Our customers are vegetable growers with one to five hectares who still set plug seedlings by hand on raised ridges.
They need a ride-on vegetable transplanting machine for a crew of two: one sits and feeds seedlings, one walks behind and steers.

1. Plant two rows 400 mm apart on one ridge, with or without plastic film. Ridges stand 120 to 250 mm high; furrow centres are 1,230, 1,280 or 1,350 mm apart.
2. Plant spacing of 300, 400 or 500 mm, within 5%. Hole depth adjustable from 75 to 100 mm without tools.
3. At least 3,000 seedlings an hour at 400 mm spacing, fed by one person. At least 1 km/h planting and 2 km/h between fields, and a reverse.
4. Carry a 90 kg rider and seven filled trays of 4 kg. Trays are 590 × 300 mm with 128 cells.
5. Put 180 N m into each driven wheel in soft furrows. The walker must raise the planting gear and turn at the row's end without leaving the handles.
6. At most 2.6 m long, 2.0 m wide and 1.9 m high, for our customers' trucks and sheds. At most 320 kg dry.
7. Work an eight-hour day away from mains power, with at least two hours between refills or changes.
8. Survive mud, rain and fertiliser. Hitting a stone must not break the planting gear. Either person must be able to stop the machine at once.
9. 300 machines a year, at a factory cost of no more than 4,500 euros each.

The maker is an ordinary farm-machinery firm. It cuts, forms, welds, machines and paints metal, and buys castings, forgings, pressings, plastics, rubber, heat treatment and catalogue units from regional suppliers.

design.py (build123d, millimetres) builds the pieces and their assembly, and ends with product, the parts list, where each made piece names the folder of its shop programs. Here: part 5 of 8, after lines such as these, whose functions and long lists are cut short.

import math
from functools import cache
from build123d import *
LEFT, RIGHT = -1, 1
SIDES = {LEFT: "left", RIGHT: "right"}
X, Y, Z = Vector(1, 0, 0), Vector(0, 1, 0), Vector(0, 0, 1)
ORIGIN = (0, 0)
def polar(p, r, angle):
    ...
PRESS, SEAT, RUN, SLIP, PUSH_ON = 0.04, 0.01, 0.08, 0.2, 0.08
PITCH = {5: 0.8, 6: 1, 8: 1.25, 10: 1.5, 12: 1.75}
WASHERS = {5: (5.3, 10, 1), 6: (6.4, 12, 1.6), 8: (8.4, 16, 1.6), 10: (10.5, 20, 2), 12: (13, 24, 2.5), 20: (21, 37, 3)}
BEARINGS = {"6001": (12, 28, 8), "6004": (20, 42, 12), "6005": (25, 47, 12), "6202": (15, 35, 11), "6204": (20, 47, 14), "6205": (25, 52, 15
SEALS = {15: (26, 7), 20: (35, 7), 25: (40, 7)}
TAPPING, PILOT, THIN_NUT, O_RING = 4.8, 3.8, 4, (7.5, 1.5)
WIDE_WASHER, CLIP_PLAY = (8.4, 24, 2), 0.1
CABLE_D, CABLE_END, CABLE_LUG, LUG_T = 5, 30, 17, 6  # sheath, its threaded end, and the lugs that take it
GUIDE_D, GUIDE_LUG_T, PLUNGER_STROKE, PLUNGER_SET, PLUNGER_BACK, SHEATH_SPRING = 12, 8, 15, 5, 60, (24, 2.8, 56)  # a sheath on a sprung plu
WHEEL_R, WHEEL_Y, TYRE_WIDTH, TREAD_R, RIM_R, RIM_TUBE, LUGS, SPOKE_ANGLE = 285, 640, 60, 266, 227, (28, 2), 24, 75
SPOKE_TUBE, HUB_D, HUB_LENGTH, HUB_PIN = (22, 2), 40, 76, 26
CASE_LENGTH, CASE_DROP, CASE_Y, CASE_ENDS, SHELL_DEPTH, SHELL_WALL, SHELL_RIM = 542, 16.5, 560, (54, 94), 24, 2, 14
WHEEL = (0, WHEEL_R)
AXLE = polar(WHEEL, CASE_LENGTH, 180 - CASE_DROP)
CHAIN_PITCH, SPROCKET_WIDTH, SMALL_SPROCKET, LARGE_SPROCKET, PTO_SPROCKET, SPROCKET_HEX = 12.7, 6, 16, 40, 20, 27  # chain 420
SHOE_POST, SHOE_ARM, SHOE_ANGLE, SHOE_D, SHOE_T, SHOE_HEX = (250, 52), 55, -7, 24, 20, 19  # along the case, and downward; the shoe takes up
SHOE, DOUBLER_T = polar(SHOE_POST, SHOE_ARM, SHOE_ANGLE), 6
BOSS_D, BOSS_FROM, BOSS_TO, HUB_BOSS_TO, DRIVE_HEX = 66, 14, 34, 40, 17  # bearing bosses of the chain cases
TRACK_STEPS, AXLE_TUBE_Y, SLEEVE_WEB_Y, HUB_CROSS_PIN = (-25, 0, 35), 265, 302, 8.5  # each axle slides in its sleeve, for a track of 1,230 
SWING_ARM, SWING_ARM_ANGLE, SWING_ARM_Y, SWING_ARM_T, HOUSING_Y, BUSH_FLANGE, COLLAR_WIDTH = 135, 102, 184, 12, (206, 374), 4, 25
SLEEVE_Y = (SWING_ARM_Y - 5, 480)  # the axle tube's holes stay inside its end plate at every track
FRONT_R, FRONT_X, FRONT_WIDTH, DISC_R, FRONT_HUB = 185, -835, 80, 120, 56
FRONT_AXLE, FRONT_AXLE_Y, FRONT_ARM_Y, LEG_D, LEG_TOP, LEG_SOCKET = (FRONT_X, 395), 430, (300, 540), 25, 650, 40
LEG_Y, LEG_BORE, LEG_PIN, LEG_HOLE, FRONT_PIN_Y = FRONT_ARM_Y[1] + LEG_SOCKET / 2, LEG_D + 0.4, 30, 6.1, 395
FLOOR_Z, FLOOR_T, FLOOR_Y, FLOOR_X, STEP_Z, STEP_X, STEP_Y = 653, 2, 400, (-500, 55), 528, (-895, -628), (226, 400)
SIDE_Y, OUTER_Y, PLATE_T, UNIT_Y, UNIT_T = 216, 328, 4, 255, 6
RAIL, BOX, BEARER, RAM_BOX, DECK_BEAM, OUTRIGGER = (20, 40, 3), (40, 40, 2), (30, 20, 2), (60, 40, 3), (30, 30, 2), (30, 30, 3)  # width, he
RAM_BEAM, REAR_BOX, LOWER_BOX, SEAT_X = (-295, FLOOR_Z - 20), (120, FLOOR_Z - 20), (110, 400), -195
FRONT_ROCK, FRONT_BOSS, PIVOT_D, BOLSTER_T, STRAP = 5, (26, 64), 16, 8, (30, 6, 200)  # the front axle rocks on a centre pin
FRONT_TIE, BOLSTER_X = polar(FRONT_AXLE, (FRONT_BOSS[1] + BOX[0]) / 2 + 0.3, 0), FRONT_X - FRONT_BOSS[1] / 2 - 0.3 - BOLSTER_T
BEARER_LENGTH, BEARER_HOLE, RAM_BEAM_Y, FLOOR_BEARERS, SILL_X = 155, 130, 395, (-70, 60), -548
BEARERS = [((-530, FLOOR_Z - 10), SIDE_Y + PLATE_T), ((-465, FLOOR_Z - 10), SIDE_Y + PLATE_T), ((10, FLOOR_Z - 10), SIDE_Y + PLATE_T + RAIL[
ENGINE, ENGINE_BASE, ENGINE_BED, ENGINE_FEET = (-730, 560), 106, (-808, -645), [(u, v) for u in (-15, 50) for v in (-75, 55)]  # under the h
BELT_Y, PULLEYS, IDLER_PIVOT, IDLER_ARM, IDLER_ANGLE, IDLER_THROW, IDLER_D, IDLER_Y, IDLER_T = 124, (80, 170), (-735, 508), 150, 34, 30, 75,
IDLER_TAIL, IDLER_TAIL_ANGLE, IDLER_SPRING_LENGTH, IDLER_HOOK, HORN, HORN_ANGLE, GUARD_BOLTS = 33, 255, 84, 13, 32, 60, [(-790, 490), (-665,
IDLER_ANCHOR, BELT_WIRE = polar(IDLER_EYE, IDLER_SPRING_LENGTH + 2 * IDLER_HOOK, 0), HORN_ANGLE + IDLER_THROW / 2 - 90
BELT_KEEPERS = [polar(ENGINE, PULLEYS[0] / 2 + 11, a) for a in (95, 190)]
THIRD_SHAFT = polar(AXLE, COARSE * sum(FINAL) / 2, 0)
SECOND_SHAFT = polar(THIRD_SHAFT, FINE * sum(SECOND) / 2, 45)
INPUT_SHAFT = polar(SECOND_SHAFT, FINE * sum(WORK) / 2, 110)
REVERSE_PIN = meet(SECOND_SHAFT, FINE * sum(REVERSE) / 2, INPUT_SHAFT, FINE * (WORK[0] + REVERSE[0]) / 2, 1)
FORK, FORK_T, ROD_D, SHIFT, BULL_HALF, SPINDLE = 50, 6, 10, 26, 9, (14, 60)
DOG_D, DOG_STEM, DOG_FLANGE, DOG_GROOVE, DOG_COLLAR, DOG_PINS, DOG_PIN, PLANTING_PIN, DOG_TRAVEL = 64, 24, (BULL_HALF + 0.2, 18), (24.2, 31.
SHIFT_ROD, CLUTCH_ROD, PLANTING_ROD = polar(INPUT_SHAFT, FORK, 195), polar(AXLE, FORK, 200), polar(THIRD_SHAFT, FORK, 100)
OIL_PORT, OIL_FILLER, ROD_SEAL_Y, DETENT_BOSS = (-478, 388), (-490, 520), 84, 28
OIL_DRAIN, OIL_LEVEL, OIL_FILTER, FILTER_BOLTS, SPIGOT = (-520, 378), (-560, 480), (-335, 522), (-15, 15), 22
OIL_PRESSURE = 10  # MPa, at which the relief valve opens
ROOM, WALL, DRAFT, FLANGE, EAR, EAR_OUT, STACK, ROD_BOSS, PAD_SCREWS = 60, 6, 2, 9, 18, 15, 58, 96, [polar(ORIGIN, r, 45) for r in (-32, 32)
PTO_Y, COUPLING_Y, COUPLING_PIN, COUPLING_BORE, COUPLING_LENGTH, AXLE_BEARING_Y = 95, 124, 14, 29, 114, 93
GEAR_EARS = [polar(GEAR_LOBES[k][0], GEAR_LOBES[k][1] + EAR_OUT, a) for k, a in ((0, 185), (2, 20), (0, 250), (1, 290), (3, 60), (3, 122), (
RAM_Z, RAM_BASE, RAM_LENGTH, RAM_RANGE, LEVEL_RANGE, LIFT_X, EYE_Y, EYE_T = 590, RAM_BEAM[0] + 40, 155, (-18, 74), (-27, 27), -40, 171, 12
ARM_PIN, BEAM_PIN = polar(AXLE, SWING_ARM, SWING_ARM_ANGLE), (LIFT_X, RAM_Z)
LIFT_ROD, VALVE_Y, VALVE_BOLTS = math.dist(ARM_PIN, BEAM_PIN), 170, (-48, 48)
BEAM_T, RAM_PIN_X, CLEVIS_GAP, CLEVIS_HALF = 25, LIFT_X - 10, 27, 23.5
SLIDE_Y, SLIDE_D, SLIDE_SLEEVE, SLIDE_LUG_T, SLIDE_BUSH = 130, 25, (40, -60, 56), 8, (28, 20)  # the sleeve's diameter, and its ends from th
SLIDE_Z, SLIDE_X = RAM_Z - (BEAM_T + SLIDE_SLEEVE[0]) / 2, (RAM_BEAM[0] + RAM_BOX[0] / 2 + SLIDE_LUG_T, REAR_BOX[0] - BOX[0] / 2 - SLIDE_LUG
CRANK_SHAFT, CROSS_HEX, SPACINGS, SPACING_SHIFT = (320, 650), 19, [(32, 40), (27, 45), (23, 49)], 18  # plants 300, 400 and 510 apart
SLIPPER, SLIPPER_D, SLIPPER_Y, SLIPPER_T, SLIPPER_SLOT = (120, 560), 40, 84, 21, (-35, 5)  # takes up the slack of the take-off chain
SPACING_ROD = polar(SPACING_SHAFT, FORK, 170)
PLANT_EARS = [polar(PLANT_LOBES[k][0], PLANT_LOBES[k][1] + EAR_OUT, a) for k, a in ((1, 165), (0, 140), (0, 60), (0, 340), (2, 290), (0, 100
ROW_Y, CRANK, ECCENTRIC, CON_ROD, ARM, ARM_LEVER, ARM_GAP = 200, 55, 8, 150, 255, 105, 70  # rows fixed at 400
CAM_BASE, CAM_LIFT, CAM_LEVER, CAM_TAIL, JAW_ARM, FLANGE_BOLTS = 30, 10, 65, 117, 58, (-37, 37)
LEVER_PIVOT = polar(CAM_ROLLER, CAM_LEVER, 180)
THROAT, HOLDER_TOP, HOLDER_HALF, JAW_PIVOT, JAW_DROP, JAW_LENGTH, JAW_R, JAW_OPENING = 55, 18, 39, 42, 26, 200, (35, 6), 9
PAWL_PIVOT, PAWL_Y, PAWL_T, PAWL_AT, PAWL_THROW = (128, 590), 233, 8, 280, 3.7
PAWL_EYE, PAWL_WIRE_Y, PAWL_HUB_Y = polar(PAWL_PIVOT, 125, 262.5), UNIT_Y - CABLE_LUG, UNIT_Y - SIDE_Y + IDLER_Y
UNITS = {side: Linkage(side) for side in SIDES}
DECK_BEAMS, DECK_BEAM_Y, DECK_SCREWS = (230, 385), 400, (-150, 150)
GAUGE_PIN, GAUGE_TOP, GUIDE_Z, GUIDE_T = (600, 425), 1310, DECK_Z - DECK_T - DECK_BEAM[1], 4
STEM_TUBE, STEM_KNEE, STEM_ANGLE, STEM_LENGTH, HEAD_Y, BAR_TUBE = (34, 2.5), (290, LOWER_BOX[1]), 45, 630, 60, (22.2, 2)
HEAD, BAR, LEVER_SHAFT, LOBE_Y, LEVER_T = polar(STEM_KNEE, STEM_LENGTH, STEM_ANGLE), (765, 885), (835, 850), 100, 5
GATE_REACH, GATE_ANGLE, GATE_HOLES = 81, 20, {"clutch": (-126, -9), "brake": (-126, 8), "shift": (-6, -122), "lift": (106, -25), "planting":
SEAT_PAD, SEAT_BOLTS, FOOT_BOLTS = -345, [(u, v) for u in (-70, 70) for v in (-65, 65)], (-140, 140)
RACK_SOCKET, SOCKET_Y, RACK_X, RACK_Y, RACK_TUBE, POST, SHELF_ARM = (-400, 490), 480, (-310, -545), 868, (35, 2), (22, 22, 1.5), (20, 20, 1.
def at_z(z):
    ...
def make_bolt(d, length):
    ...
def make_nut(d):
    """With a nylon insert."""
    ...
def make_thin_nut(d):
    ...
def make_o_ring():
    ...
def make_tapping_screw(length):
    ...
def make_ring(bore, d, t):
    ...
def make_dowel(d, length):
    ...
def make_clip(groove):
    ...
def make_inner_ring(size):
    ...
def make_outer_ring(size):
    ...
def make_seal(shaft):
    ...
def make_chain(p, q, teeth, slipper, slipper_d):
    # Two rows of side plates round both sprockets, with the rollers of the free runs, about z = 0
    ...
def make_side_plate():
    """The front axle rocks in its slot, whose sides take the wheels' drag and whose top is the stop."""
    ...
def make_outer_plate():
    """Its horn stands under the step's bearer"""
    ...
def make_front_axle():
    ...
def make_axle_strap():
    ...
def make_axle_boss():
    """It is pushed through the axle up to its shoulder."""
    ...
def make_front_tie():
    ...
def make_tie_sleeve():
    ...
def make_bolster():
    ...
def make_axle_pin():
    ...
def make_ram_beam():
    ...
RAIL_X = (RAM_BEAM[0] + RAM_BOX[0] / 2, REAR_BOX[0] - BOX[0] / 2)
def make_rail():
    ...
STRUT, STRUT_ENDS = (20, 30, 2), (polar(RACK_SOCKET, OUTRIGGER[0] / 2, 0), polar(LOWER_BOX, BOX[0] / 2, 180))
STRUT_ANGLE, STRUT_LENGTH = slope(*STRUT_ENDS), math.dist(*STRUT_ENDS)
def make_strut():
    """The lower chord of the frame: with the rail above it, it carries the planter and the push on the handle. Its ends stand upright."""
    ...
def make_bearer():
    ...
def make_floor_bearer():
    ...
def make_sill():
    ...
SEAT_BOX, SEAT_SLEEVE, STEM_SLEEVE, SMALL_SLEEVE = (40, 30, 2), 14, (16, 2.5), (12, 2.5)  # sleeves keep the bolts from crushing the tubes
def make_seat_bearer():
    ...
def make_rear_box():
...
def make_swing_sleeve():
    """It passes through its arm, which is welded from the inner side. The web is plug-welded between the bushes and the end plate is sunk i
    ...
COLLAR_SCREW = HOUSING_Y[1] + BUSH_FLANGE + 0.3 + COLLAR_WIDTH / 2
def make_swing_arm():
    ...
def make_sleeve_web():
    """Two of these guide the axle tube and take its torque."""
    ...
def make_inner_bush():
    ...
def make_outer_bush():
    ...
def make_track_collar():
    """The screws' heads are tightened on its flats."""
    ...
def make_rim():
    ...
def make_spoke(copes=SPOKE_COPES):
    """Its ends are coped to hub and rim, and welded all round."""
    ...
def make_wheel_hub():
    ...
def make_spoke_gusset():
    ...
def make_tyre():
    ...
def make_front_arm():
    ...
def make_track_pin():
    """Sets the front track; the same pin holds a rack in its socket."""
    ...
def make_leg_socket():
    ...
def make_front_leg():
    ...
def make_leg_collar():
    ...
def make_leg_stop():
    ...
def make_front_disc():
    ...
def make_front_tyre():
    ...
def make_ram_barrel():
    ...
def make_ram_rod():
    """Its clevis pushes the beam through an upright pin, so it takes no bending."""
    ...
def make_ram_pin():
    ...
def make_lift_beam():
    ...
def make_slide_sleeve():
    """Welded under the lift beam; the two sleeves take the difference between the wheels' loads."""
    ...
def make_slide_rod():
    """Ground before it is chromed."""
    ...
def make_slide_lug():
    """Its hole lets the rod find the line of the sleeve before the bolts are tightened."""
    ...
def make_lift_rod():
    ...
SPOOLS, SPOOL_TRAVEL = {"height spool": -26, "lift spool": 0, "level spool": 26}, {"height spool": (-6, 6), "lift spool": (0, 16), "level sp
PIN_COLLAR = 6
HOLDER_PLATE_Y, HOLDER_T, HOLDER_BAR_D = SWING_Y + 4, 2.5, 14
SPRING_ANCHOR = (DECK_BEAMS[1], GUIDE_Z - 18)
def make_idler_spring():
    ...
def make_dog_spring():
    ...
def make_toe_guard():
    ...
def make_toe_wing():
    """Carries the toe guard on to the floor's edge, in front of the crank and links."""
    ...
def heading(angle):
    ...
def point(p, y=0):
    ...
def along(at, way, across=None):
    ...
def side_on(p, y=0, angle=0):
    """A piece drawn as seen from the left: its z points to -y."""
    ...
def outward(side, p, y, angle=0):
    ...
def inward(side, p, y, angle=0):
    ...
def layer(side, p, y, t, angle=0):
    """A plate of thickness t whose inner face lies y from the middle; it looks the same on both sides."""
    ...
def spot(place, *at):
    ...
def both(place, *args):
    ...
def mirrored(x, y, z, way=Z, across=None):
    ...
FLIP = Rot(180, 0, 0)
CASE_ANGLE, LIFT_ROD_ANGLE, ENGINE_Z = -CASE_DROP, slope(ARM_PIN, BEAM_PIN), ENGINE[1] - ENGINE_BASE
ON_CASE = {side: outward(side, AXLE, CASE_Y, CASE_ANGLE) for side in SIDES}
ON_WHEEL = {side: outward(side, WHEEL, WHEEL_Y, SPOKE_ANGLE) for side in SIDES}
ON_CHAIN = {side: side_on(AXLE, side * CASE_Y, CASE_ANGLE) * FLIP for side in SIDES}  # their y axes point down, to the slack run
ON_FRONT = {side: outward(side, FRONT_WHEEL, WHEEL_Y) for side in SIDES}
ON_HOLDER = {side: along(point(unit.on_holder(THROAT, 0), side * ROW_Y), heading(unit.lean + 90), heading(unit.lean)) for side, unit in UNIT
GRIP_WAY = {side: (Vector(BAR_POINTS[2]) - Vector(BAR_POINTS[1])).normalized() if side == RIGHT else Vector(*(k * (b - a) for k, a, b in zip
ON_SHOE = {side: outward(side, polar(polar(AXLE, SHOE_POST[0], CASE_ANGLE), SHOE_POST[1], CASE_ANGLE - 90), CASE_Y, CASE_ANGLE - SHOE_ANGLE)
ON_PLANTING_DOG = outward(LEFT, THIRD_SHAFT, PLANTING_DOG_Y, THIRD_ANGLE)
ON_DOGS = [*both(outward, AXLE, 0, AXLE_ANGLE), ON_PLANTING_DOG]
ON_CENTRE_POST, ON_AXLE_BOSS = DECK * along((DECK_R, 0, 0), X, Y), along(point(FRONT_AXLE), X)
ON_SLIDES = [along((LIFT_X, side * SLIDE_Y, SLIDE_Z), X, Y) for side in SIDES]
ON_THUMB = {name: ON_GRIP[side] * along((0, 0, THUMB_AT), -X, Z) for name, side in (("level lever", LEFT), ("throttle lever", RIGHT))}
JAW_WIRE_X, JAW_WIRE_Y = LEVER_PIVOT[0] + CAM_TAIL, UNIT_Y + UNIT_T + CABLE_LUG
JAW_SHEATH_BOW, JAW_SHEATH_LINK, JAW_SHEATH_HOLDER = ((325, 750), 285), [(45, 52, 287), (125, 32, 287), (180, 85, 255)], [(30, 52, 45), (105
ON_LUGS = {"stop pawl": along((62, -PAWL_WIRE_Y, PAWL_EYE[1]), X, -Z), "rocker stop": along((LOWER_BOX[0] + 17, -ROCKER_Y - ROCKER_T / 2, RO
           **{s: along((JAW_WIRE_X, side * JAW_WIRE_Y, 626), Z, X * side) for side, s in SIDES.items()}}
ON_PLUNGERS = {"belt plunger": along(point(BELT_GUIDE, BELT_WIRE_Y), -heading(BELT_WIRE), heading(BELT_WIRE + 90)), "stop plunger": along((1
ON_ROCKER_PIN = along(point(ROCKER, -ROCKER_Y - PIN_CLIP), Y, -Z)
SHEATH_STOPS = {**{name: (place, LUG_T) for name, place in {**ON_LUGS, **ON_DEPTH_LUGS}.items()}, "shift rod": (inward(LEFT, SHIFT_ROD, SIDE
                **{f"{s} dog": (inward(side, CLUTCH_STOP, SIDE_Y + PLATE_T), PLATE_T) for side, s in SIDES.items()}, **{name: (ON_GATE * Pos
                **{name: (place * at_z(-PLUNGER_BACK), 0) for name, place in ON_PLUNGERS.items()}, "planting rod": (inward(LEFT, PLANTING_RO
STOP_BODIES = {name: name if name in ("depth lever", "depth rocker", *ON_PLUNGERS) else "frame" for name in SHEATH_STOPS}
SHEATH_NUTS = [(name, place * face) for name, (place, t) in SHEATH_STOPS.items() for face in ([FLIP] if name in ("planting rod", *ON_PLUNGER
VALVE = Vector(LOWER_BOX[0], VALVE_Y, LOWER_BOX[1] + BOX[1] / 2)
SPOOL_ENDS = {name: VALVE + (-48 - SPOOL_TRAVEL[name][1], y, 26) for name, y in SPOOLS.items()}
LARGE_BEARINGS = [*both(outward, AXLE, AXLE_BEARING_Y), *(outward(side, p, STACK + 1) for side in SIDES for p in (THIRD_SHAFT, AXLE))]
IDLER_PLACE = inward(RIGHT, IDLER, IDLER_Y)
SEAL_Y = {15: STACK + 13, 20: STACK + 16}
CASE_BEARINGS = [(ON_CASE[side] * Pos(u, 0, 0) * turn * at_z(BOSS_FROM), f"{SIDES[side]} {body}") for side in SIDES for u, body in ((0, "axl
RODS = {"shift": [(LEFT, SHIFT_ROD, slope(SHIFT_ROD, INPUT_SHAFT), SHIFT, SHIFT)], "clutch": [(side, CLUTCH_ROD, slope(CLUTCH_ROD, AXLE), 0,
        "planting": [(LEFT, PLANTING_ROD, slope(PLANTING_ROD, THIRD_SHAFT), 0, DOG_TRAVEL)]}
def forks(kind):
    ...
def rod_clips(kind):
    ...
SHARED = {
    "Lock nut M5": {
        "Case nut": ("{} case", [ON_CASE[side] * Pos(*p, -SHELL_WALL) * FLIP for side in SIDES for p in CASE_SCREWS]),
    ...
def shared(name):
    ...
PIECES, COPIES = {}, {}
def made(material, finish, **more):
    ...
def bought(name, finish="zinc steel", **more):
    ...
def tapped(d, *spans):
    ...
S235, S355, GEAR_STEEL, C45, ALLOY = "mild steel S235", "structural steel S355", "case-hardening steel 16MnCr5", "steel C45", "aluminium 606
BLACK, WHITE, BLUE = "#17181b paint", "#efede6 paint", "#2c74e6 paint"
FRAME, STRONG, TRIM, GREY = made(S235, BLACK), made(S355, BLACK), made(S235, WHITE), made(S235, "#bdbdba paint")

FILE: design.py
ZINC, TURNED, SHAFT, HARD = made(S235, "zinc steel"), made("free-cutting steel 11SMnPb30", "zinc steel"), made(C45, "steel"), made(GEAR_STEEL, "blackened steel")
PLATED, CAST, LINK, SPRING = made(C45, "zinc steel"), made("aluminium A356", "aluminium"), made(ALLOY, "aluminium"), made("spring steel", "zinc steel")
LINK_STEEL = made(S355, "zinc steel")


def copies(name, shape, spec, body, places):
    """Enters a piece in the list and places its copies. In a body's name, {} stands for the side on which the copy lies."""
    PIECES[name] = spec if "bought" in spec else {"folder": name.lower().replace(" ", "_").replace("-", "_"), **spec}
    box = shape.bounding_box(optimal=False)
    corners = [Vector(x, y, z) for x in (box.min.X, box.max.X) for y in (box.min.Y, box.max.Y) for z in (box.min.Z, box.max.Z)]
    uses = [use for use, (_, spots) in SHARED.get(name, {name: (body, places)}).items() for _ in spots]
    for k, place in enumerate(places):
        seen = [tuple((place * Pos(c)).position) for c in corners]
        low, high = [min(c) for c in zip(*seen)], [max(c) for c in zip(*seen)]
        side = LEFT if low[1] + high[1] < 0 else RIGHT
        COPIES[f"{name}-{k + 1}"] = dict(piece=name, use=uses[k], place=place, side=side, low=low, high=high, body=(body if isinstance(body, str) else body[k]).format(SIDES[side]))
    return [place * shape for place in places]


def bolts(name, d, length, body, places):
    """Class 8.8; in tapped holes they are set with thread lock."""
    return copies(name, make_bolt(d, length), bought(f"ISO4017 M{d}x{length}"), body, places)


def nuts(name, d, body, places):
    return copies(name, make_nut(d), bought(f"ISO7040 M{d}"), body, places)


def washers(name, d, body, places):
    return copies(name, make_ring(*WASHERS[d]), bought(f"ISO7089 M{d}"), body, places)


def screws(name, length, body, places):
    return copies(name, make_tapping_screw(length), bought(f"TAPPING {TAPPING}x{length}"), body, places)


def dowels(name, d, length, body, places):
    return copies(name, make_dowel(d, length), bought(f"ISO2338 {d}x{length}", "steel"), body, places)


def bushes(name, bore, d, length, body, places):
    return copies(name, make_ring(bore + 0.05, d + PRESS, length), bought(f"self-lubricating bronze bush {bore} x {d} x {length}", "bronze", material="phosphor bronze"), body, places)


def wide_washers(name, body, places):
    return copies(name, make_ring(*WIDE_WASHER), steel_unit("washer ISO 7093 8.4 x 24 x 2", "zinc steel", 6), body, places)


def cross_pins(name, d, length, body, places, material="steel"):
    """Each lies along the y axis of its place, and is centred on it. Its three grooves stand 0.2 proud and grip the hole"""
    return copies(name, make_dowel(d, length), bought(f"grooved pin ISO 8740 {d} x {length}", "steel", material=material), body, [place * Rot(90, 0, 0) * at_z(-length / 2) for place in places])


def clips(name, groove, body, places):
    return copies(name, make_clip(groove), bought(f"DIN6799 {groove}", "blackened steel"), body, places)


def bearing_name(size):
    return {"hex": "sealed ball bearing with hexagon bore 19 x 47 x 14", "6809": "ball bearing 6809-2RS 45 x 58 x 7"}.get(size, f"BEARING {size}")


def inner_rings(name, size, body, places):
    return copies(name, make_inner_ring(size), bought(bearing_name(size), "steel", material="bearing steel 100Cr6"), body, places)


def outer_rings(name, size, body, places):
    return copies(name, make_outer_ring(size), bought(bearing_name(size), "steel", material="bearing steel 100Cr6"), body, places)


def seals(name, shaft, body, places):
    return copies(name, make_seal(shaft), bought(f"lip seal {shaft} x {SEALS[shaft][0]} x {SEALS[shaft][1]} NBR", "black rubber", material="rubber NBR"), body, places)


def steel_unit(name, finish, grams, **more):
    return bought(name, finish, material="steel", grams=grams, **more)


def plastic_part(name, finish, grams, material="PP", **more):
    return bought(name, finish, material=material, grams=grams, **more)


def every(*names, side=None):
    """The copies of these pieces, or of a fastener in this use; a name that ends in a number is one copy."""
    return [copy for name in names for copy, c in COPIES.items() if name in (copy, c["use"]) and side in (None, c["side"])]


def one(name, side):
    return every(name, side=side)[0]


def of_body(body, *names):
    return [copy for copy in every(*names) if COPIES[copy]["body"] == body]


def joined(how, name, *others):
    """Joins each copy of a piece to the copies of the others that it meets in its body."""
    def meets(a, b):
        return a["body"] == b["body"] and all(a["low"][k] < b["high"][k] + 0.6 and b["low"][k] < a["high"][k] + 0.6 for k in range(3))
    return [[a, b, how] for a in every(name) for b in every(*others) if meets(COPIES[a], COPIES[b])]


def put(way, *names, side=None, travel=None):
    """One step for each copy. way is a vector, "out" or "in" (across the machine, on the copy's side), or an axis of the piece such as "+z". A tuple of names goes in together."""
    steps = []
    for name in names:
        for together in zip(*(every(n, side=side) for n in (name if isinstance(name, tuple) else [name]))):
            copy = COPIES[together[0]]
            if way in ("out", "in") if isinstance(way, str) else False:
                direction = Y * copy["side"] * (1 if way == "out" else -1)
            elif isinstance(way, str):
                direction = getattr(Plane(copy["place"]), way[1] + "_dir") * (1 if way[0] == "+" else -1)
            else:
                direction = way
            size = sum(abs(u) * (b - a) for u, a, b in zip(direction, copy["low"], copy["high"]))
            steps.append({"put": list(together), "from": [round(u, 4) for u in direction], "travel": travel or round(size + 25)})
    return steps


def first(name, side=None):
    return [{"put": every(name, side=side)[:1]}]


def by_path(path, *names):
    """Several straight moves, from the place outward."""
    return {"put": list(names), "path": [list(move) for move in path]}


def group(name, steps, way, travel=None, **more):
    """Without a travel, way is a path."""
    return [{"group": name, "steps": steps}, {"put": ["@" + name], "from": list(way), "travel": travel, **more} if travel else by_path(way, "@" + name)]


def rings(name):
    return f"{name} outer ring", f"{name} inner ring"


def hinge(name, on, at, axis=-Y, moves=None, **more):
    return {"name": name, "type": "hinge", "on": on, "moves": moves or name, "at": list(at), "axis": list(axis), **more}


def slide(name, on, at, axis, travel, **more):
    return {"name": name, "type": "slide", "on": on, "moves": name, "at": list(at), "axis": list(axis), "range": list(travel), **more}


def couple(follows, drive, ratio, follower, driver, **more):
    return {"follows": follows, "drive": drive, "ratio": ratio, "between": [follower, driver], **more}


def by_cable(follows, drive, ratio):
    return {"follows": follows, "drive": drive, "ratio": ratio, "cable": True}


def loop(a, b, at, **more):
    return {"between": [a, b], "at": list(at), "axis": [0, 1, 0], **more}


def cable(d, finish, *through):
    """Each point is (body, place); the cable leaves it toward the next one, unless a direction follows."""
    places = [Vector(*p[1]) for p in through]
    ways = [Vector(*p[2]) if len(p) > 2 else (places[min(k + 1, len(places) - 1)] - places[k]).normalized() if k == 0 else (places[k] - places[k - 1]).normalized() if k == len(places) - 1
            else (places[k + 1] - places[k]).normalized() + (places[k] - places[k - 1]).normalized() for k, p in enumerate(through)]
    return {"d": d, "finish": finish, "through": [[p[0], list(place), list(way.normalized())] for p, place, way in zip(through, places, ways)]}


def control(*through):
    return cable(CABLE_D, "black plastic", *through)


def on_frame(*places):
    return [("frame", place) for place in places]


def up_the_stem(y, below=12):
    return on_frame(point(LOWER_BOX, y) + Z * (31 + below / 4), point(STEM_KNEE, y) + Z * (20 - below), *(point(polar(polar(STEM_KNEE, run, STEM_ANGLE), below, STEM_ANGLE - 90), y) for run in (200, 520)))


def through_stop(name, way=1):
    """The two mouths of a sheath's threaded end, toward the wire's end or away from it."""
    place, t = SHEATH_STOPS[name]
    return [(STOP_BODIES[name], spot(place, 0, 0, t / 2 + k * way * (CABLE_END / 2 + 3)), Plane(place).z_dir * way) for k in (-1, 1)]


def to_lever(name, body, angle, eye):
    return [*through_stop(name), (body, point(polar(LEVER_SHAFT, eye[0], angle + eye[1]), GATE_HOLES[name][0]))]


def from_spool(name):
    return [(name, SPOOL_ENDS[name], -X), ("frame", VALVE + (-86, SPOOLS[name], 26), -X)]


def from_carburettor(side):
    return on_frame(*((x, side * y, z) for x, y, z in ((ENGINE[0] + 106, 30, 635), (-560, 36, 636), (-400, 55, 632), (-330, 72, 594), (-230, 72, 560), (-100, 55, 485))))


def to_thumb(name, side):
    return [*on_frame((700, side * 155, 790), (770, side * 210, 900), (880, side * 266, 990)), (name, spot(ON_THUMB[name], -18, 0, 21), GRIP_WAY[side])]


def at_jaw_arm(side, k):
    return f"{SIDES[side]} {'front' if k < 0 else 'rear'} jaw", spot(ON_HOLDER[side], k * JAW_PIVOT, side * (HOLDER_HALF - 7), JAW_ARM - ARM_GAP), -Plane(ON_HOLDER[side]).x_dir


def jaw_sheath(side):
    """It is tied to the swing link and to the holder, and runs parallel to the arms between them, so its way is about as long at every height of the beak."""
    s, unit, (bow, bow_y) = SIDES[side], UNITS[side], JAW_SHEATH_BOW
    *down, start = [(f"{s} swing link", point(unit.on_swing_link(u, v), side * y)) for u, v, y in JAW_SHEATH_LINK]
    end, turn = [(f"{s} holder", spot(ON_HOLDER[side], u, side * v, w)) for u, v, w in JAW_SHEATH_HOLDER]
    return control((f"{s} cam lever", (JAW_WIRE_X, side * JAW_WIRE_Y, LEVER_PIVOT[1]), Z), ("frame", point(bow, side * bow_y), -X), *down,
                   (*start, heading(unit.lean)), (*end, heading(unit.lean)), turn, at_jaw_arm(side, 1))


def into_valve(x, y):
    return [("frame", VALVE + (x, y, 60), -Z), ("frame", VALVE + (x, y, 48), -Z)]


def spring(copy, start, end, length):
    return {"copy": copy, "from": [start, list(COPIES[copy]["place"].position)], "to": [end, list(spot(COPIES[copy]["place"], 0, 0, length))]}


ENGINE_NAME = "four-stroke petrol engine 100 cm3, 1.5 kW at 1700 rpm, anticlockwise facing the shaft, with recoil starter and magneto"
DETENT_NAME = "spring plunger M8 with ball and thread-locking patch, 18 to 31 N"
PUMP_NAME, BRAKE_NAME, BEVEL_NAME = f"hydraulic gear pump 3 cm3, {OIL_PRESSURE} MPa, G1/4", "drum parking brake 45 mm, 25 N m", "bevel gearbox 1:1, hexagon bore 19"
RAM_NAME, LEVEL_NAME, VALVE_NAME = f"single-acting hydraulic cylinder 50 / 36 x 92 with clevis, {OIL_PRESSURE} MPa, G1/4", f"hydraulic cylinder 40 / 16 x 54, {OIL_PRESSURE} MPa, G1/4", f"cable-worked hydraulic valve with relief {OIL_PRESSURE} MPa, G1/4: height spool sprung inward by 20 to 30 N, lift spool detented in follow and lock and sprung back from raise, spring-centred level spool"
THUMB_NAME = "thumb lever with friction pivot and bar clamp 22.2"
FLANGE_NAME, GRIP_LEVER_NAME, FRONT_WHEEL_NAME = "sealed two-bolt flange ball bearing, hexagon bore 19", "clutch lever with bar clamp 22.2", "wheel 3.50-8 with split rim"

if __name__ == "__main__":
    assembly = Compound(children=[
        *copies("Side plate", make_side_plate(), STRONG, "frame", both(layer, AXLE, SIDE_Y, PLATE_T)),  # Side plate
        *copies("Outer plate", make_outer_plate(), STRONG, "frame", both(layer, AXLE, OUTER_Y, PLATE_T)),  # Outer plate
        *copies("Front tie", make_front_tie(), STRONG, "frame", [side_on(FRONT_TIE)]),  # Front tie
        *copies("Tie sleeve", make_tie_sleeve(), FRAME, "frame", [along(point(FRONT_TIE) - X * BOX[0] / 2, X)]),  # Tie sleeve
        *copies("Bolster", make_bolster(), STRONG, "frame", [along((BOLSTER_X, 0, FRONT_AXLE[1]), X, Y)]),  # Bolster
        *copies("Ram beam", make_ram_beam(), STRONG, "frame", [side_on(RAM_BEAM)]),  # Ram beam
        *copies("Rail", make_rail(), STRONG, "frame", mirrored(RAIL_X[0], SIDE_Y + PLATE_T + RAIL[0] / 2, RAM_BEAM[1], X, Y)),  # Rail
        *copies("Strut", make_strut(), STRONG, "frame", mirrored(STRUT_ENDS[0][0], SIDE_Y + PLATE_T + STRUT[0] / 2, STRUT_ENDS[0][1], heading(STRUT_ANGLE), Y)),  # Strut
        *copies("Bearer", make_bearer(), FRAME, "frame", [outward(side, p, y) for side in SIDES for p, y in BEARERS]),  # Bearer
        *copies("Floor bearer", make_floor_bearer(), FRAME, "frame", [side_on((x, FLOOR_Z - BEARER[1] / 2)) for x in FLOOR_BEARERS]),  # Floor bearer
        *copies("Sill", make_sill(), FRAME, "frame", mirrored(SILL_X, RAM_BEAM_Y - BEARER[1] / 2, FLOOR_Z - BEARER[0] / 2, X, Z)),  # Sill
        *copies("Seat bearer", make_seat_bearer(), FRAME, "frame", [side_on((SEAT_X, FLOOR_Z - SEAT_BOX[1] / 2))]),  # Seat bearer
        *copies("Rear box", make_rear_box(), FRAME, "frame", [side_on(REAR_BOX)]),  # Rear box

        *copies("Lower box", make_lower_box(), FRAME, "frame", [side_on(LOWER_BOX)]),  # Lower box
        *copies("Unit plate", make_unit_plate(), FRAME, "frame", both(layer, CRANK_SHAFT, UNIT_Y, UNIT_T)),  # Unit plate
        *copies("Deck beam", make_deck_beam(), FRAME, "frame", [side_on((x, GUIDE_Z + DECK_BEAM[1] / 2)) for x in DECK_BEAMS]),  # Deck beam
        *copies("Apron", make_apron(), FRAME, "frame", mirrored(DECK_BEAMS[1] + DECK_BEAM[0] / 2, sum(APRON_Y) / 2, APRON_Z[0], X, Y)),  # Apron
        *copies("Spring lug", make_spring_lug(), FRAME, "frame", both(layer, SPRING_ANCHOR, HOLDER_PLATE_Y, 8)),  # Spring lug
        *copies("Seat sleeve", make_seat_sleeve(), FRAME, "frame", [Pos(SEAT_X, y, FLOOR_Z - SEAT_BOX[1]) for y in FOOT_BOLTS]),  # Seat sleeve
        *copies("Stem sleeve", make_stem_sleeve(), FRAME, "frame", [along(point(LOWER_BOX, y) - X * BOX[0] / 2, X) for y in STEM_BOLTS]),  # Stem sleeve
        *copies("Valve sleeve", make_valve_sleeve(), FRAME, "frame", [Pos(VALVE + (0, y, -BOX[1])) for y in VALVE_BOLTS]),  # Valve sleeve
        *copies("Stay sleeve", make_stay_sleeve(), FRAME, "frame", mirrored(DECK_BEAMS[1], 18, GUIDE_Z)),  # Stay sleeve
        *copies("Cable lug", make_cable_lug(), FRAME, "frame", list(ON_LUGS.values())),  # Cable lug
        *copies("Cable end", make_cable_end(), steel_unit("threaded sheath end M8 x 30", "zinc steel", 6, threads=[{"male": True, "d": 8, "pitch": PITCH[8], "from": [0, 0, 0], "to": [0, 0, CABLE_END]}]), list(STOP_BODIES.values()), [place * at_z((t - CABLE_END) / 2) for place, t in SHEATH_STOPS.values()]),  # Cable end
        *copies("Cable nut", make_thin_nut(8), bought("ISO4035 M8"), [STOP_BODIES[name] for name, _ in SHEATH_NUTS], [place for _, place in SHEATH_NUTS]),  # Cable nut
        *copies("Guide lug", make_guide_lug(), FRAME, "frame", [*ON_PLUNGERS.values(), ON_ROCKER_PIN * at_z(-GUIDE_LUG_T)]),  # Guide lug
        *copies("Sheath plunger", make_sheath_plunger(), {**TURNED, "threads": tapped(8, ((0, 0, -PLUNGER_BACK), (0, 0, CABLE_END / 2 + 3 - PLUNGER_BACK)))}, list(ON_PLUNGERS), list(ON_PLUNGERS.values())),  # Sheath plunger
        *copies("Sheath spring", make_sheath_spring(), SPRING, "frame", [place * FLIP for place in ON_PLUNGERS.values()]),  # Sheath spring
        *copies("Anchor lug", make_anchor_lug(), FRAME, "frame", [layer(RIGHT, IDLER_ANCHOR, IDLER_Y, IDLER_T)]),  # Anchor lug
        *copies("Slipper lug", make_slipper_lug(), FRAME, "frame", [side_on(SLIPPER, LUG_T - SLIPPER_Y)]),  # Slipper lug
        *copies("Engine bed", make_engine_bed(), FRAME, "frame", [Pos(sum(ENGINE_BED) / 2, 0, ENGINE_Z)]),  # Engine bed
        *copies("Front lug", make_front_lug(), FRAME, "frame", [side_on(GEAR_EARS[0], -EAR, 180)]),  # Front lug
        *copies("Rear lug", make_rear_lug(), FRAME, "frame", [side_on(GEAR_EARS[1], -EAR, 90)]),  # Rear lug
        *copies("Planter lug", make_planter_lug(), FRAME, "frame", [side_on(PLANT_EARS[0], -EAR)]),  # Planter lug
        *copies("Ram plate", make_ram_plate(), STRONG, "frame", [along((RAM_BASE - 10, 0, RAM_Z), X, Y)]),  # Ram plate
        *copies("Slide lug", make_slide_lug(), STRONG, "frame", [place for x in (SLIDE_X[0] - SLIDE_LUG_T, SLIDE_X[1]) for place in mirrored(x, SLIDE_Y, SLIDE_Z, X, Y)]),  # Slide lug
        *copies("Swing housing", make_swing_housing(), STRONG, "frame", both(outward, AXLE, HOUSING_Y[0])),  # Swing housing
        *copies("Outrigger", make_outrigger(), STRONG, "frame", both(outward, RACK_SOCKET, SIDE_Y - 8)),  # Outrigger
        *copies("Rack socket", make_rack_socket(), FRAME, "frame", mirrored(RACK_SOCKET[0], SOCKET_Y, RACK_SOCKET[1])),  # Rack socket
        *copies("Toe guard", make_toe_guard(), FRAME, "frame", [Pos(REAR_BOX[0], 0, FLOOR_Z)]),  # Toe guard
        *copies("Toe wing", make_toe_wing(), FRAME, "frame", mirrored(REAR_BOX[0], (FLOOR_Y + UNIT_Y + UNIT_T) / 2, FLOOR_Z)),  # Toe wing

        *copies("Left gearbox half", make_left_gearbox_half(), CAST, "frame", [outward(LEFT, AXLE, 0)]),  # Left gearbox half
        *copies("Right gearbox half", make_right_gearbox_half(), CAST, "frame", [outward(RIGHT, AXLE, 0)]),  # Right gearbox half
        *bolts("Bolt M8x35", 8, 35, *shared("Bolt M8x35")),  # Bolt M8x35
        *bolts("Bolt M8x40", 8, 40, *shared("Bolt M8x40")),  # Bolt M8x40
        *dowels("Dowel 6x24", 6, 24, *shared("Dowel 6x24")),  # Dowel 6x24
        *bolts("Oil plug", 12, 16, "frame", [outward(LEFT, OIL_FILLER, PLUG_TOP + PLUG_SEAL), outward(RIGHT, OIL_LEVEL, PLUG_TOP + PLUG_SEAL)]),  # Oil plug
        *copies("Drain plug", make_bolt(12, 16), steel_unit("magnetic drain plug M12 x 16", "zinc steel", 30, threads=[{"male": True, "d": 12, "pitch": PITCH[12], "from": [0, 0, -16], "to": [0, 0, 0]}]), "frame", [outward(RIGHT, OIL_DRAIN, PLUG_TOP + PLUG_SEAL)]),  # Drain plug
        *copies("Plug seal", make_ring(12.2, 18, PLUG_SEAL), bought("sealing ring DIN 7603 A 12 x 18", "copper", material="copper"), "frame", [outward(LEFT, OIL_FILLER, PLUG_TOP), *(outward(RIGHT, p, PLUG_TOP) for p in (OIL_LEVEL, OIL_DRAIN))]),  # Plug seal
        *copies("Banjo", make_banjo(), steel_unit("banjo fitting M12 with sealing rings", "zinc steel", 45, threads=[{"male": True, "d": 12, "pitch": PITCH[12], "from": [0, 0, -12], "to": [0, 0, 0]}]), "frame", both(outward, OIL_PORT, PLUG_TOP)),  # Banjo
        *copies("Oil filter", make_oil_filter(), steel_unit("suction oil filter 60 micron with screw-on bowl, G1/4", "aluminium", 350, threads=tapped(6, *(((u, 0, 0), (u, -14, 0)) for u in FILTER_BOLTS))), "frame", [Pos(point(OIL_FILTER, -SIDE_Y)) * Rot(0, 0, 180)]),  # Oil filter
        *outer_rings("Small bearing outer ring", "6202", *shared("Small bearing outer ring")),  # Small bearing outer ring
        *inner_rings("Small bearing inner ring", "6202", *shared("Small bearing inner ring")),  # Small bearing inner ring
        *outer_rings("Large bearing outer ring", "6204", "frame", LARGE_BEARINGS),  # Large bearing outer ring
        *inner_rings("Large bearing inner ring", "6204", ["{} axle"] * 2 + ["third shaft", "{} axle"] * 2, LARGE_BEARINGS),  # Large bearing inner ring
        *copies("Bearing spacer", make_bearing_spacer(), made(S235, "steel"), "frame", both(outward, AXLE, STACK + 1 + BEARINGS["6204"][2])),  # Bearing spacer
        *seals("Small seal", 15, *shared("Small seal")),  # Small seal
        *seals("Large seal", 20, "frame", [*both(outward, AXLE, SEAL_Y[20] + AXLE_BEARING_Y - STACK - 1), outward(LEFT, THIRD_SHAFT, SEAL_Y[20])]),  # Large seal
        *copies("Small shim", make_ring(15.1, 21, 1), steel_unit("shim ring DIN 988 15 x 21 x 1", "steel", 1), "second shaft", both(outward, SECOND_SHAFT, STACK)),  # Small shim
        *copies("Large shim", make_ring(20.1, 28, 1), steel_unit("shim ring DIN 988 20 x 28 x 1", "steel", 2), ["third shaft", "{} axle"] * 2, [outward(side, p, STACK) for side in SIDES for p in (THIRD_SHAFT, AXLE)]),  # Large shim
        *copies("Input shaft", make_input_shaft(), SHAFT, "input shaft", [outward(RIGHT, INPUT_SHAFT, 0, INPUT_ANGLE)]),  # Input shaft
        *copies("Shift cluster", make_gear("shift cluster"), HARD, "shift cluster", [outward(RIGHT, INPUT_SHAFT, 0, INPUT_ANGLE)]),  # Shift cluster
        *copies("Second shaft", make_second_shaft(), SHAFT, "second shaft", [outward(RIGHT, SECOND_SHAFT, 0, SECOND_ANGLE)]),  # Second shaft
        *copies("Reverse gear", make_gear("reverse gear"), HARD, "second shaft", [outward(RIGHT, SECOND_SHAFT, 0, REVERSE_ANGLE)]),  # Reverse gear
        *copies("Work gear", make_gear("work gear"), HARD, "second shaft", [outward(RIGHT, SECOND_SHAFT, 0, SECOND_ANGLE)]),  # Work gear
        *copies("Second pinion", make_gear("second pinion"), HARD, "second shaft", [outward(RIGHT, SECOND_SHAFT, 0, SECOND_ANGLE)]),  # Second pinion
        *copies("Road gear", make_gear("road gear"), HARD, "second shaft", [outward(RIGHT, SECOND_SHAFT, 0, ROAD_ANGLE)]),  # Road gear
        *copies("Reverse idler", make_reverse_idler(), HARD, "reverse idler", [outward(RIGHT, REVERSE_PIN, 0, IDLER_GEAR_ANGLE)]),  # Reverse idler
        *bushes("Idler bush", *IDLER_BUSH, "reverse idler", [inward(RIGHT, REVERSE_PIN, ROOM - 1)]),  # Idler bush
        *copies("Idler pin", make_idler_pin(), SHAFT, "frame", [outward(RIGHT, REVERSE_PIN, 0)]),  # Idler pin
        *copies("Third shaft", make_third_shaft(), PLATED, "third shaft", [outward(RIGHT, THIRD_SHAFT, 0, THIRD_ANGLE)]),  # Third shaft
        *copies("Third gear", make_gear("third gear"), HARD, "third shaft", [outward(RIGHT, THIRD_SHAFT, 0, THIRD_ANGLE)]),  # Third gear
        *copies("Final pinion", make_gear("final pinion"), HARD, "third shaft", [outward(RIGHT, THIRD_SHAFT, 0, THIRD_ANGLE)]),  # Final pinion
        *copies("Bull gear", make_bull_gear(), HARD, "bull gear", [side_on(AXLE, 0, AXLE_ANGLE)]),  # Bull gear
        *copies("Centre spindle", make_centre_spindle(), made(GEAR_STEEL, "steel"), "bull gear", [side_on(AXLE, SPINDLE[1] / 2)]),  # Centre spindle
        *bushes("Spindle bush", SPINDLE[0], SPINDLE[0] + 2, 20, "{} axle", both(outward, AXLE, DOG_FLANGE[0] + 0.3)),  # Spindle bush
        *copies("Output shaft", make_output_shaft(), SHAFT, "{} axle", both(outward, AXLE, 0, AXLE_ANGLE)),  # Output shaft
        *copies("Dog", make_dog(), SHAFT, ["{} dog"] * 2 + ["planting dog"], ON_DOGS),  # Dog
        *copies("Dog pin", make_dog_pin(), made(GEAR_STEEL, "steel"), "{} dog", [place * Pos(*p) for place in ON_DOGS[:2] for p in dog_holes(3)]),  # Dog pin
        *copies("Planting dog pin", make_planting_dog_pin(), made(GEAR_STEEL, "steel"), "planting dog", [ON_PLANTING_DOG * Pos(*p, DOG_GROOVE[0] - PLANTING_PIN[1]) for p in dog_holes(3)]),  # Planting dog pin
        *copies("Dog spring", make_dog_spring(), SPRING, ["{} axle"] * 2 + ["third shaft"], [place * at_z(DOG_COLLAR) for place in ON_DOGS]),  # Dog spring
        *washers("Spring seat", 20, ["{} axle"] * 2 + ["third shaft"], [place * at_z(STUB_SHOULDER) for place in ON_DOGS]),  # Spring seat
        *copies("Fork", make_fork(), made(S235, "steel"), ["shift rod", "{} clutch rod", "{} clutch rod", "spacing rod", "planting rod"], [place for kind in RODS for place in forks(kind)]),  # Fork
        *copies("Shift rod", make_shift_rod(), made(S355, "steel"), "shift rod", [outward(LEFT, SHIFT_ROD, 0)]),  # Shift rod
        *copies("Clutch rod", make_clutch_rod(), made(S355, "steel"), "{} clutch rod", both(outward, CLUTCH_ROD, 0)),  # Clutch rod
        *copies("Spacing rod", make_spacing_rod(), made(S355, "steel"), "spacing rod", [outward(RIGHT, SPACING_ROD, 0)]),  # Spacing rod
        *copies("Planting rod", make_planting_rod(), made(S355, "steel"), "planting rod", [outward(LEFT, PLANTING_ROD, 0)]),  # Planting rod
        *copies("Wire stud", make_wire_stud(), steel_unit("swaged wire end with stud M5 x 10", "zinc steel", 2, threads=[{"male": True, "d": 5, "pitch": PITCH[5], "from": [0, 0, -WIRE_STUD[1]], "to": [0, 0, 0]}]), "planting rod", [outward(LEFT, PLANTING_ROD, PLANTING_ROD_END)]),  # Wire stud
        *copies("Rod guide", make_rod_guide(), {**TURNED, "threads": tapped(8, ((0, 0, ROD_GUIDE_FLOOR), (0, 0, SIDE_Y)))}, "frame", [outward(LEFT, PLANTING_ROD, 0)]),  # Rod guide
        *clips("Rod clip", 8, ["shift rod"] * 2 + ["{} clutch rod"] * 2 + ["spacing rod"] * 2, [*rod_clips("shift"), *rod_clips("clutch"), *rod_clips("spacing")]),  # Rod clip
        *copies("Rod seal", make_o_ring(), bought(f"ORING {O_RING[0]}x{O_RING[1]}", "black rubber", material="rubber NBR"), "{} clutch rod", both(outward, CLUTCH_ROD, ROD_SEAL_Y)),  # Rod seal
        *copies("Coupling", make_coupling(), SHAFT, "{} axle", both(outward, AXLE, COUPLING_Y, AXLE_ANGLE)),  # Coupling
        *cross_pins("Coupling pin", 8, 32, "{} axle", both(outward, AXLE, COUPLING_Y + COUPLING_PIN, AXLE_ANGLE)),  # Coupling pin
        *copies("Pump", make_pump(), steel_unit(PUMP_NAME, "aluminium", 1000), "frame", [outward(LEFT, INPUT_SHAFT, PAD_TOP)]),  # Pump
        *copies("Pump rotor", make_end_rotor(), steel_unit(PUMP_NAME, "steel", 50), "input shaft", [outward(LEFT, INPUT_SHAFT, END_HEX_FROM + 0.2, INPUT_ANGLE)]),  # Pump rotor
        *copies("Brake", make_brake(), steel_unit(BRAKE_NAME, "zinc steel", 300), "frame", [outward(RIGHT, SECOND_SHAFT, PAD_TOP, 90)]),  # Brake
        *copies("Brake drum", make_end_rotor(), steel_unit(BRAKE_NAME, "steel", 50), "second shaft", [outward(RIGHT, SECOND_SHAFT, END_HEX_FROM + 0.2, SECOND_ANGLE)]),  # Brake drum

        *copies("Engine", make_engine(), steel_unit(ENGINE_NAME, "#8d9094 paint", 11000, threads=tapped(8, *(((u, v, -ENGINE_BASE), (u, v, 18 - ENGINE_BASE)) for u, v in ENGINE_FEET)) + tapped(6, *(((*p, SHIELD_Z), (*p, SHIELD_Z - 12)) for p in SHIELD_BOLTS))), "frame", [Pos(point(ENGINE))]),  # Engine
        *copies("Engine shaft", make_engine_shaft(), steel_unit(ENGINE_NAME, "steel", 240), "engine", [outward(RIGHT, ENGINE, 0)]),  # Engine shaft
        *bolts("Engine bolt", 8, 20, "frame", [Pos(ENGINE[0] + u, v, ENGINE_Z - PLATE_T) * FLIP for u, v in ENGINE_FEET]),  # Engine bolt
        *copies("Heat shield", make_heat_shield(), ZINC, "frame", [Pos(point(ENGINE))]),  # Heat shield
        *copies("Engine pulley", make_pulley(PULLEYS[0], 18.05), steel_unit("V-pulley A 80, bore 18", "blackened steel", 650), "engine", [side_on(ENGINE, BELT_Y)]),  # Engine pulley
        *copies("Input pulley", make_pulley(PULLEYS[1], 15.05), steel_unit("V-pulley A 170, bore 15", "blackened steel", 1300), "input shaft", [side_on(INPUT_SHAFT, BELT_Y, INPUT_ANGLE)]),  # Input pulley
        *cross_pins("Pulley pin", 5, 32, *shared("Pulley pin")),  # Pulley pin
        *copies("Belt", make_belt(), bought("V-belt A 41", "black rubber", material="rubber CR", grams=110), "frame", [side_on(ENGINE, BELT_Y)]),  # Belt
        *copies("Idler arm", make_idler_arm(), ZINC, "idler arm", [layer(RIGHT, IDLER_PIVOT, IDLER_Y, IDLER_T, IDLER_ANGLE)]),  # Idler arm
        *copies("Idler hub", make_idler_hub(), ZINC, ["idler arm", "stop pawl"], [outward(RIGHT, IDLER_PIVOT, IDLER_Y), outward(LEFT, PAWL_PIVOT, PAWL_HUB_Y)]),  # Idler hub
        *copies("Idler stud", make_idler_stud(), TURNED, "frame", [outward(RIGHT, IDLER_PIVOT, IDLER_Y), outward(LEFT, PAWL_PIVOT, PAWL_HUB_Y)]),  # Idler stud
        *copies("Idler roller", make_idler_roller(), LINK, "idler roller", [IDLER_PLACE * at_z(PIN_COLLAR)]),  # Idler roller
        *copies("Idler spring", make_idler_spring(), SPRING, "frame", [along(point(IDLER_ANCHOR, IDLER_Y + IDLER_T / 2), -X) * at_z(IDLER_HOOK)]),  # Idler spring
        *copies("Belt guard", make_belt_guard(), FRAME, "frame", [Pos(0, SIDE_Y)]),  # Belt guard
        *copies("Belt keeper", make_belt_keeper(), FRAME, "frame", [inward(RIGHT, p, SIDE_Y - 1.5) for p in BELT_KEEPERS]),  # Belt keeper

        *copies("Inner bush", make_inner_bush(), made("acetal (POM)", "black plastic"), "frame", both(outward, AXLE, HOUSING_Y[0])),  # Inner bush
        *copies("Outer bush", make_outer_bush(), made("acetal (POM)", "black plastic"), "frame", both(inward, AXLE, HOUSING_Y[1])),  # Outer bush
        *copies("Swing sleeve", make_swing_sleeve(), STRONG, "{} case", both(outward, AXLE, 0, SWING_ARM_ANGLE)),  # Swing sleeve
        *copies("Swing arm", make_swing_arm(), STRONG, "{} case", both(outward, AXLE, SWING_ARM_Y, SWING_ARM_ANGLE)),  # Swing arm
        *copies("Sleeve end", make_sleeve_web(), {**STRONG, "folder": "sleeve_web"}, "{} case", both(inward, AXLE, SLEEVE_Y[1] - 4, SWING_ARM_ANGLE)),  # Sleeve end
        *copies("Sleeve web", make_sleeve_web(), STRONG, "{} case", both(outward, AXLE, SLEEVE_WEB_Y, SWING_ARM_ANGLE)),  # Sleeve web
        *copies("Track collar", make_track_collar(), ZINC, "{} case", both(outward, AXLE, COLLAR_SCREW, SWING_ARM_ANGLE)),  # Track collar
        *bolts("Bolt M10x25", 10, 25, *shared("Bolt M10x25")),  # Bolt M10x25
        *copies("Axle tube", make_axle_tube(), STRONG, "{} case", both(inward, AXLE, CASE_Y - BOSS_TO, SWING_ARM_ANGLE)),  # Axle tube
        *copies("Case shell", make_case_shell(), made("steel DC01", BLUE), "{} case", [ON_CASE[side] * turn for side in SIDES for turn in (FLIP, Pos())]),  # Case shell
        *copies("Case doubler", make_case_doubler(), made(S355, BLUE), "{} case", [place * FLIP * at_z(SHELL_DEPTH) for place in ON_CASE.values()]),  # Case doubler
        *copies("Case boss", make_case_boss(), made(S235, BLUE), "{} case", [ON_CASE[side] * place for side in SIDES for place in (FLIP, Pos(CASE_LENGTH, 0) * FLIP, Pos())]),  # Case boss
        *copies("Hub boss", make_hub_boss(), made(S235, BLUE), "{} case", both(outward, WHEEL, CASE_Y)),  # Hub boss
        *copies("Case cap", make_case_cap(), plastic_part("push-in cap for bore 26", "black rubber", 25, "rubber EPDM"), "{} case", [place for side in SIDES for place in (outward(side, AXLE, CASE_Y + BOSS_TO), inward(side, WHEEL, CASE_Y - BOSS_TO))]),  # Case cap
        *bolts("Case screw", 5, 12, "{} case", [ON_CASE[side] * Pos(*p, SHELL_WALL) for side in SIDES for p in CASE_SCREWS]),  # Case screw
        *dowels("Case dowel", *CASE_DOWEL, "{} case", [ON_CASE[side] * Pos(*p, -CASE_DOWEL[1] / 2) for side in SIDES for p in CASE_DOWELS]),  # Case dowel
        *outer_rings("Case bearing outer ring", "6205", "{} case", [place for place, _ in CASE_BEARINGS]),  # Case bearing outer ring
        *inner_rings("Case bearing inner ring", "6205", [body for _, body in CASE_BEARINGS], [place for place, _ in CASE_BEARINGS]),  # Case bearing inner ring
        *seals("Hub seal", 25, "{} case", both(outward, WHEEL, CASE_Y + BOSS_FROM + 16)),  # Hub seal
        *copies("Drive shaft", make_drive_shaft(), PLATED, "{} axle", both(outward, AXLE, CASE_Y, AXLE_ANGLE)),  # Drive shaft
        *cross_pins("Hub pin", 5, 26, "{} axle", both(outward, AXLE, CASE_Y + HUB_CROSS_PIN, AXLE_ANGLE)),  # Hub pin
        *copies("Sprocket hub", make_sprocket_hub(), SHAFT, "{} axle", both(outward, AXLE, CASE_Y, AXLE_ANGLE)),  # Sprocket hub
        *copies("Small sprocket", make_small_sprocket(), HARD, "{} axle", both(outward, AXLE, CASE_Y - SPROCKET_WIDTH / 2, AXLE_ANGLE)),  # Small sprocket
        *copies("Wheel shaft", make_wheel_shaft(), PLATED, "{} wheel", both(outward, WHEEL, CASE_Y, SPOKE_ANGLE)),  # Wheel shaft
        *copies("Large sprocket", make_large_sprocket(), HARD, "{} wheel", both(outward, WHEEL, CASE_Y - SPROCKET_WIDTH / 2, SPOKE_ANGLE)),  # Large sprocket
        *copies("Sprocket spacer", make_sprocket_spacer(), made(S235, "steel"), [body for _, body in CASE_BEARINGS], [place * at_z(SPROCKET_WIDTH / 2 - BOSS_FROM) for place, _ in CASE_BEARINGS]),  # Sprocket spacer
        *copies("Final chain", make_chain(ORIGIN, (CASE_LENGTH, 0), (SMALL_SPROCKET, LARGE_SPROCKET), SHOE, SHOE_D), steel_unit("roller chain 420, 114 links", "blackened steel", 800), "{} case", list(ON_CHAIN.values())),  # Final chain

        *copies("Chain shoe", make_chain_shoe(), made("acetal (POM)", "black plastic"), "{} case", [place * at_z(-SHOE_T / 2) for place in ON_SHOE.values()]),  # Chain shoe
        *copies("Shoe post", make_shoe_post(), PLATED, "{} case", list(ON_SHOE.values())),  # Shoe post
        *bolts("Shoe bolt", 12, 20, "{} case", [place * FLIP * at_z(SHELL_DEPTH) for place in ON_SHOE.values()]),  # Shoe bolt
        *copies("Grease plug", make_grease_plug(), plastic_part("push-in plug for hole 12.4", "black rubber", 2, "rubber EPDM"), "{} case", [place * Pos(SHOE_POST[0], -SHOE_POST[1]) * turn * at_z(SHELL_DEPTH) for place in ON_CHAIN.values() for turn in (Pos(), FLIP)]),  # Grease plug
        *copies("Wheel hub", make_wheel_hub(), FRAME, "{} wheel", list(ON_WHEEL.values())),  # Wheel hub
        *copies("Spoke", make_spoke(), STRONG, "{} wheel", [place * Rot(0, 0, 120 * k) * Rot(0, 90, 0) for place in ON_WHEEL.values() for k in range(3)]),  # Spoke
        *copies("Spoke gusset", make_spoke_gusset(), FRAME, "{} wheel", [place * at_z(SPOKE_TUBE[0] / 2) for place in ON_WHEEL.values()]),  # Spoke gusset
        *copies("Rim", make_rim(), STRONG, "{} wheel", list(ON_WHEEL.values())),  # Rim
        *copies("Tyre", make_tyre(), made("rubber NR", "#2e2a26 rubber"), "{} wheel", list(ON_WHEEL.values())),  # Tyre
        *cross_pins("Wheel pin", 8, 40, "{} wheel", [place * at_z(HUB_PIN) for place in ON_WHEEL.values()]),  # Wheel pin

        *copies("Front axle", make_front_axle(), STRONG, "front axle", [side_on(FRONT_AXLE)]),  # Front axle
        *copies("Axle strap", make_axle_strap(), STRONG, "front axle", [Pos(point(FRONT_AXLE)) * turn * at_z(BOX[1] / 2) for turn in (Pos(), FLIP)]),  # Axle strap
        *copies("Axle boss", make_axle_boss(), STRONG, "front axle", [ON_AXLE_BOSS]),  # Axle boss
        *bushes("Axle bush", PIVOT_D, PIVOT_D + 2, 20, "front axle", [ON_AXLE_BOSS * turn * at_z(FRONT_BOSS[1] / 2 - 20) for turn in (Pos(), FLIP)]),  # Axle bush
        *copies("Axle pin", make_axle_pin(), PLATED, "frame", [along((BOLSTER_X, 0, FRONT_AXLE[1]), -X)]),  # Axle pin
        *copies("Front arm", make_front_arm(), STRONG, "front axle", both(outward, FRONT_AXLE, FRONT_ARM_Y[0])),  # Front arm
        *copies("Track pin", make_track_pin(), TURNED, "front axle", mirrored(FRONT_X, FRONT_PIN_Y, FRONT_AXLE[1] + BOX[1] / 2)),  # Track pin
        *copies("Leg socket", make_leg_socket(), FRAME, "front axle", mirrored(FRONT_X, LEG_Y, FRONT_AXLE[1])),  # Leg socket
        *copies("Front leg", make_front_leg(), STRONG, "front axle", [Pos(FRONT_X, side * LEG_Y, FRONT_R) * Rot(0, 0, 180 * (side == LEFT)) for side in SIDES]),  # Front leg
        *bolts("Leg bolt", 6, 50, "front axle", both(outward, polar(FRONT_AXLE, LEG_PIN, 90), LEG_Y + LEG_SOCKET / 2)),  # Leg bolt
        *copies("Leg stop", make_leg_stop(), FRAME, "front axle", [place * at_z(-FRONT_HUB / 2 - 10) for place in ON_FRONT.values()]),  # Leg stop
        *copies("Leg collar", make_leg_collar(), TURNED, "front axle", [place * at_z(FRONT_HUB / 2) for place in ON_FRONT.values()]),  # Leg collar
        *copies("Front disc", make_front_disc(), steel_unit(FRONT_WHEEL_NAME, WHITE, 1300), "{} front wheel", list(ON_FRONT.values())),  # Front disc
        *copies("Front tyre", make_front_tyre(), bought(FRONT_WHEEL_NAME, "#33302c rubber", material="rubber NR", grams=1500), "{} front wheel", list(ON_FRONT.values())),  # Front tyre
        *bolts("Bolt M8x25", 8, 25, *shared("Bolt M8x25")),  # Bolt M8x25
        # Front bearing: 6005-2RS, sealed on both sides against soil and water.
        *outer_rings("Front bearing outer ring", "6005", "{} front wheel", [place * turn * at_z(16) for place in ON_FRONT.values() for turn in (Pos(), FLIP)]),  # Front bearing outer ring
        *inner_rings("Front bearing inner ring", "6005", "front axle", [place * turn * at_z(16) for place in ON_FRONT.values() for turn in (Pos(), FLIP)]),  # Front bearing inner ring

        *copies("Ram barrel", make_ram_barrel(), steel_unit(RAM_NAME, BLACK, 2000), "frame", [along((RAM_BASE, 0, RAM_Z), X, Y)]),  # Ram barrel
        *copies("Ram rod", make_ram_rod(), steel_unit(RAM_NAME, "chrome", 1700), "lift", [along((RAM_BASE, 0, RAM_Z), X, Y)]),  # Ram rod
        *bolts("Ram bolt", 10, 22, "frame", [along((RAM_BASE + 12, y, RAM_Z), X) for y in RAM_BOLTS]),  # Ram bolt
        *copies("Lift beam", make_lift_beam(), STRONG, "lift", [Pos(point(BEAM_PIN))]),  # Lift beam
        *copies("Ram pin", make_ram_pin(), PLATED, "lift", [Pos(RAM_PIN_X, 0, RAM_Z + CLEVIS_HALF)]),  # Ram pin
        *copies("Slide sleeve", make_slide_sleeve(), STRONG, "lift", ON_SLIDES),  # Slide sleeve
        *bushes("Slide bush", SLIDE_D, *SLIDE_BUSH, "lift", [place * end for place in ON_SLIDES for end in (at_z(SLIDE_SLEEVE[1] + SLIDE_BUSH[1]) * FLIP, at_z(SLIDE_SLEEVE[2] - SLIDE_BUSH[1]))]),  # Slide bush
        *copies("Slide rod", make_slide_rod(), made(C45, "chrome"), "frame", mirrored(SLIDE_X[0], SLIDE_Y, SLIDE_Z, X)),  # Slide rod
        *bolts("Bolt M12x30", 12, 30, *shared("Bolt M12x30")),  # Bolt M12x30
        *copies("Lift rod", make_lift_rod(), LINK_STEEL, "lift rod", [outward(LEFT, ARM_PIN, EYE_Y + 0.1, LIFT_ROD_ANGLE)]),  # Lift rod
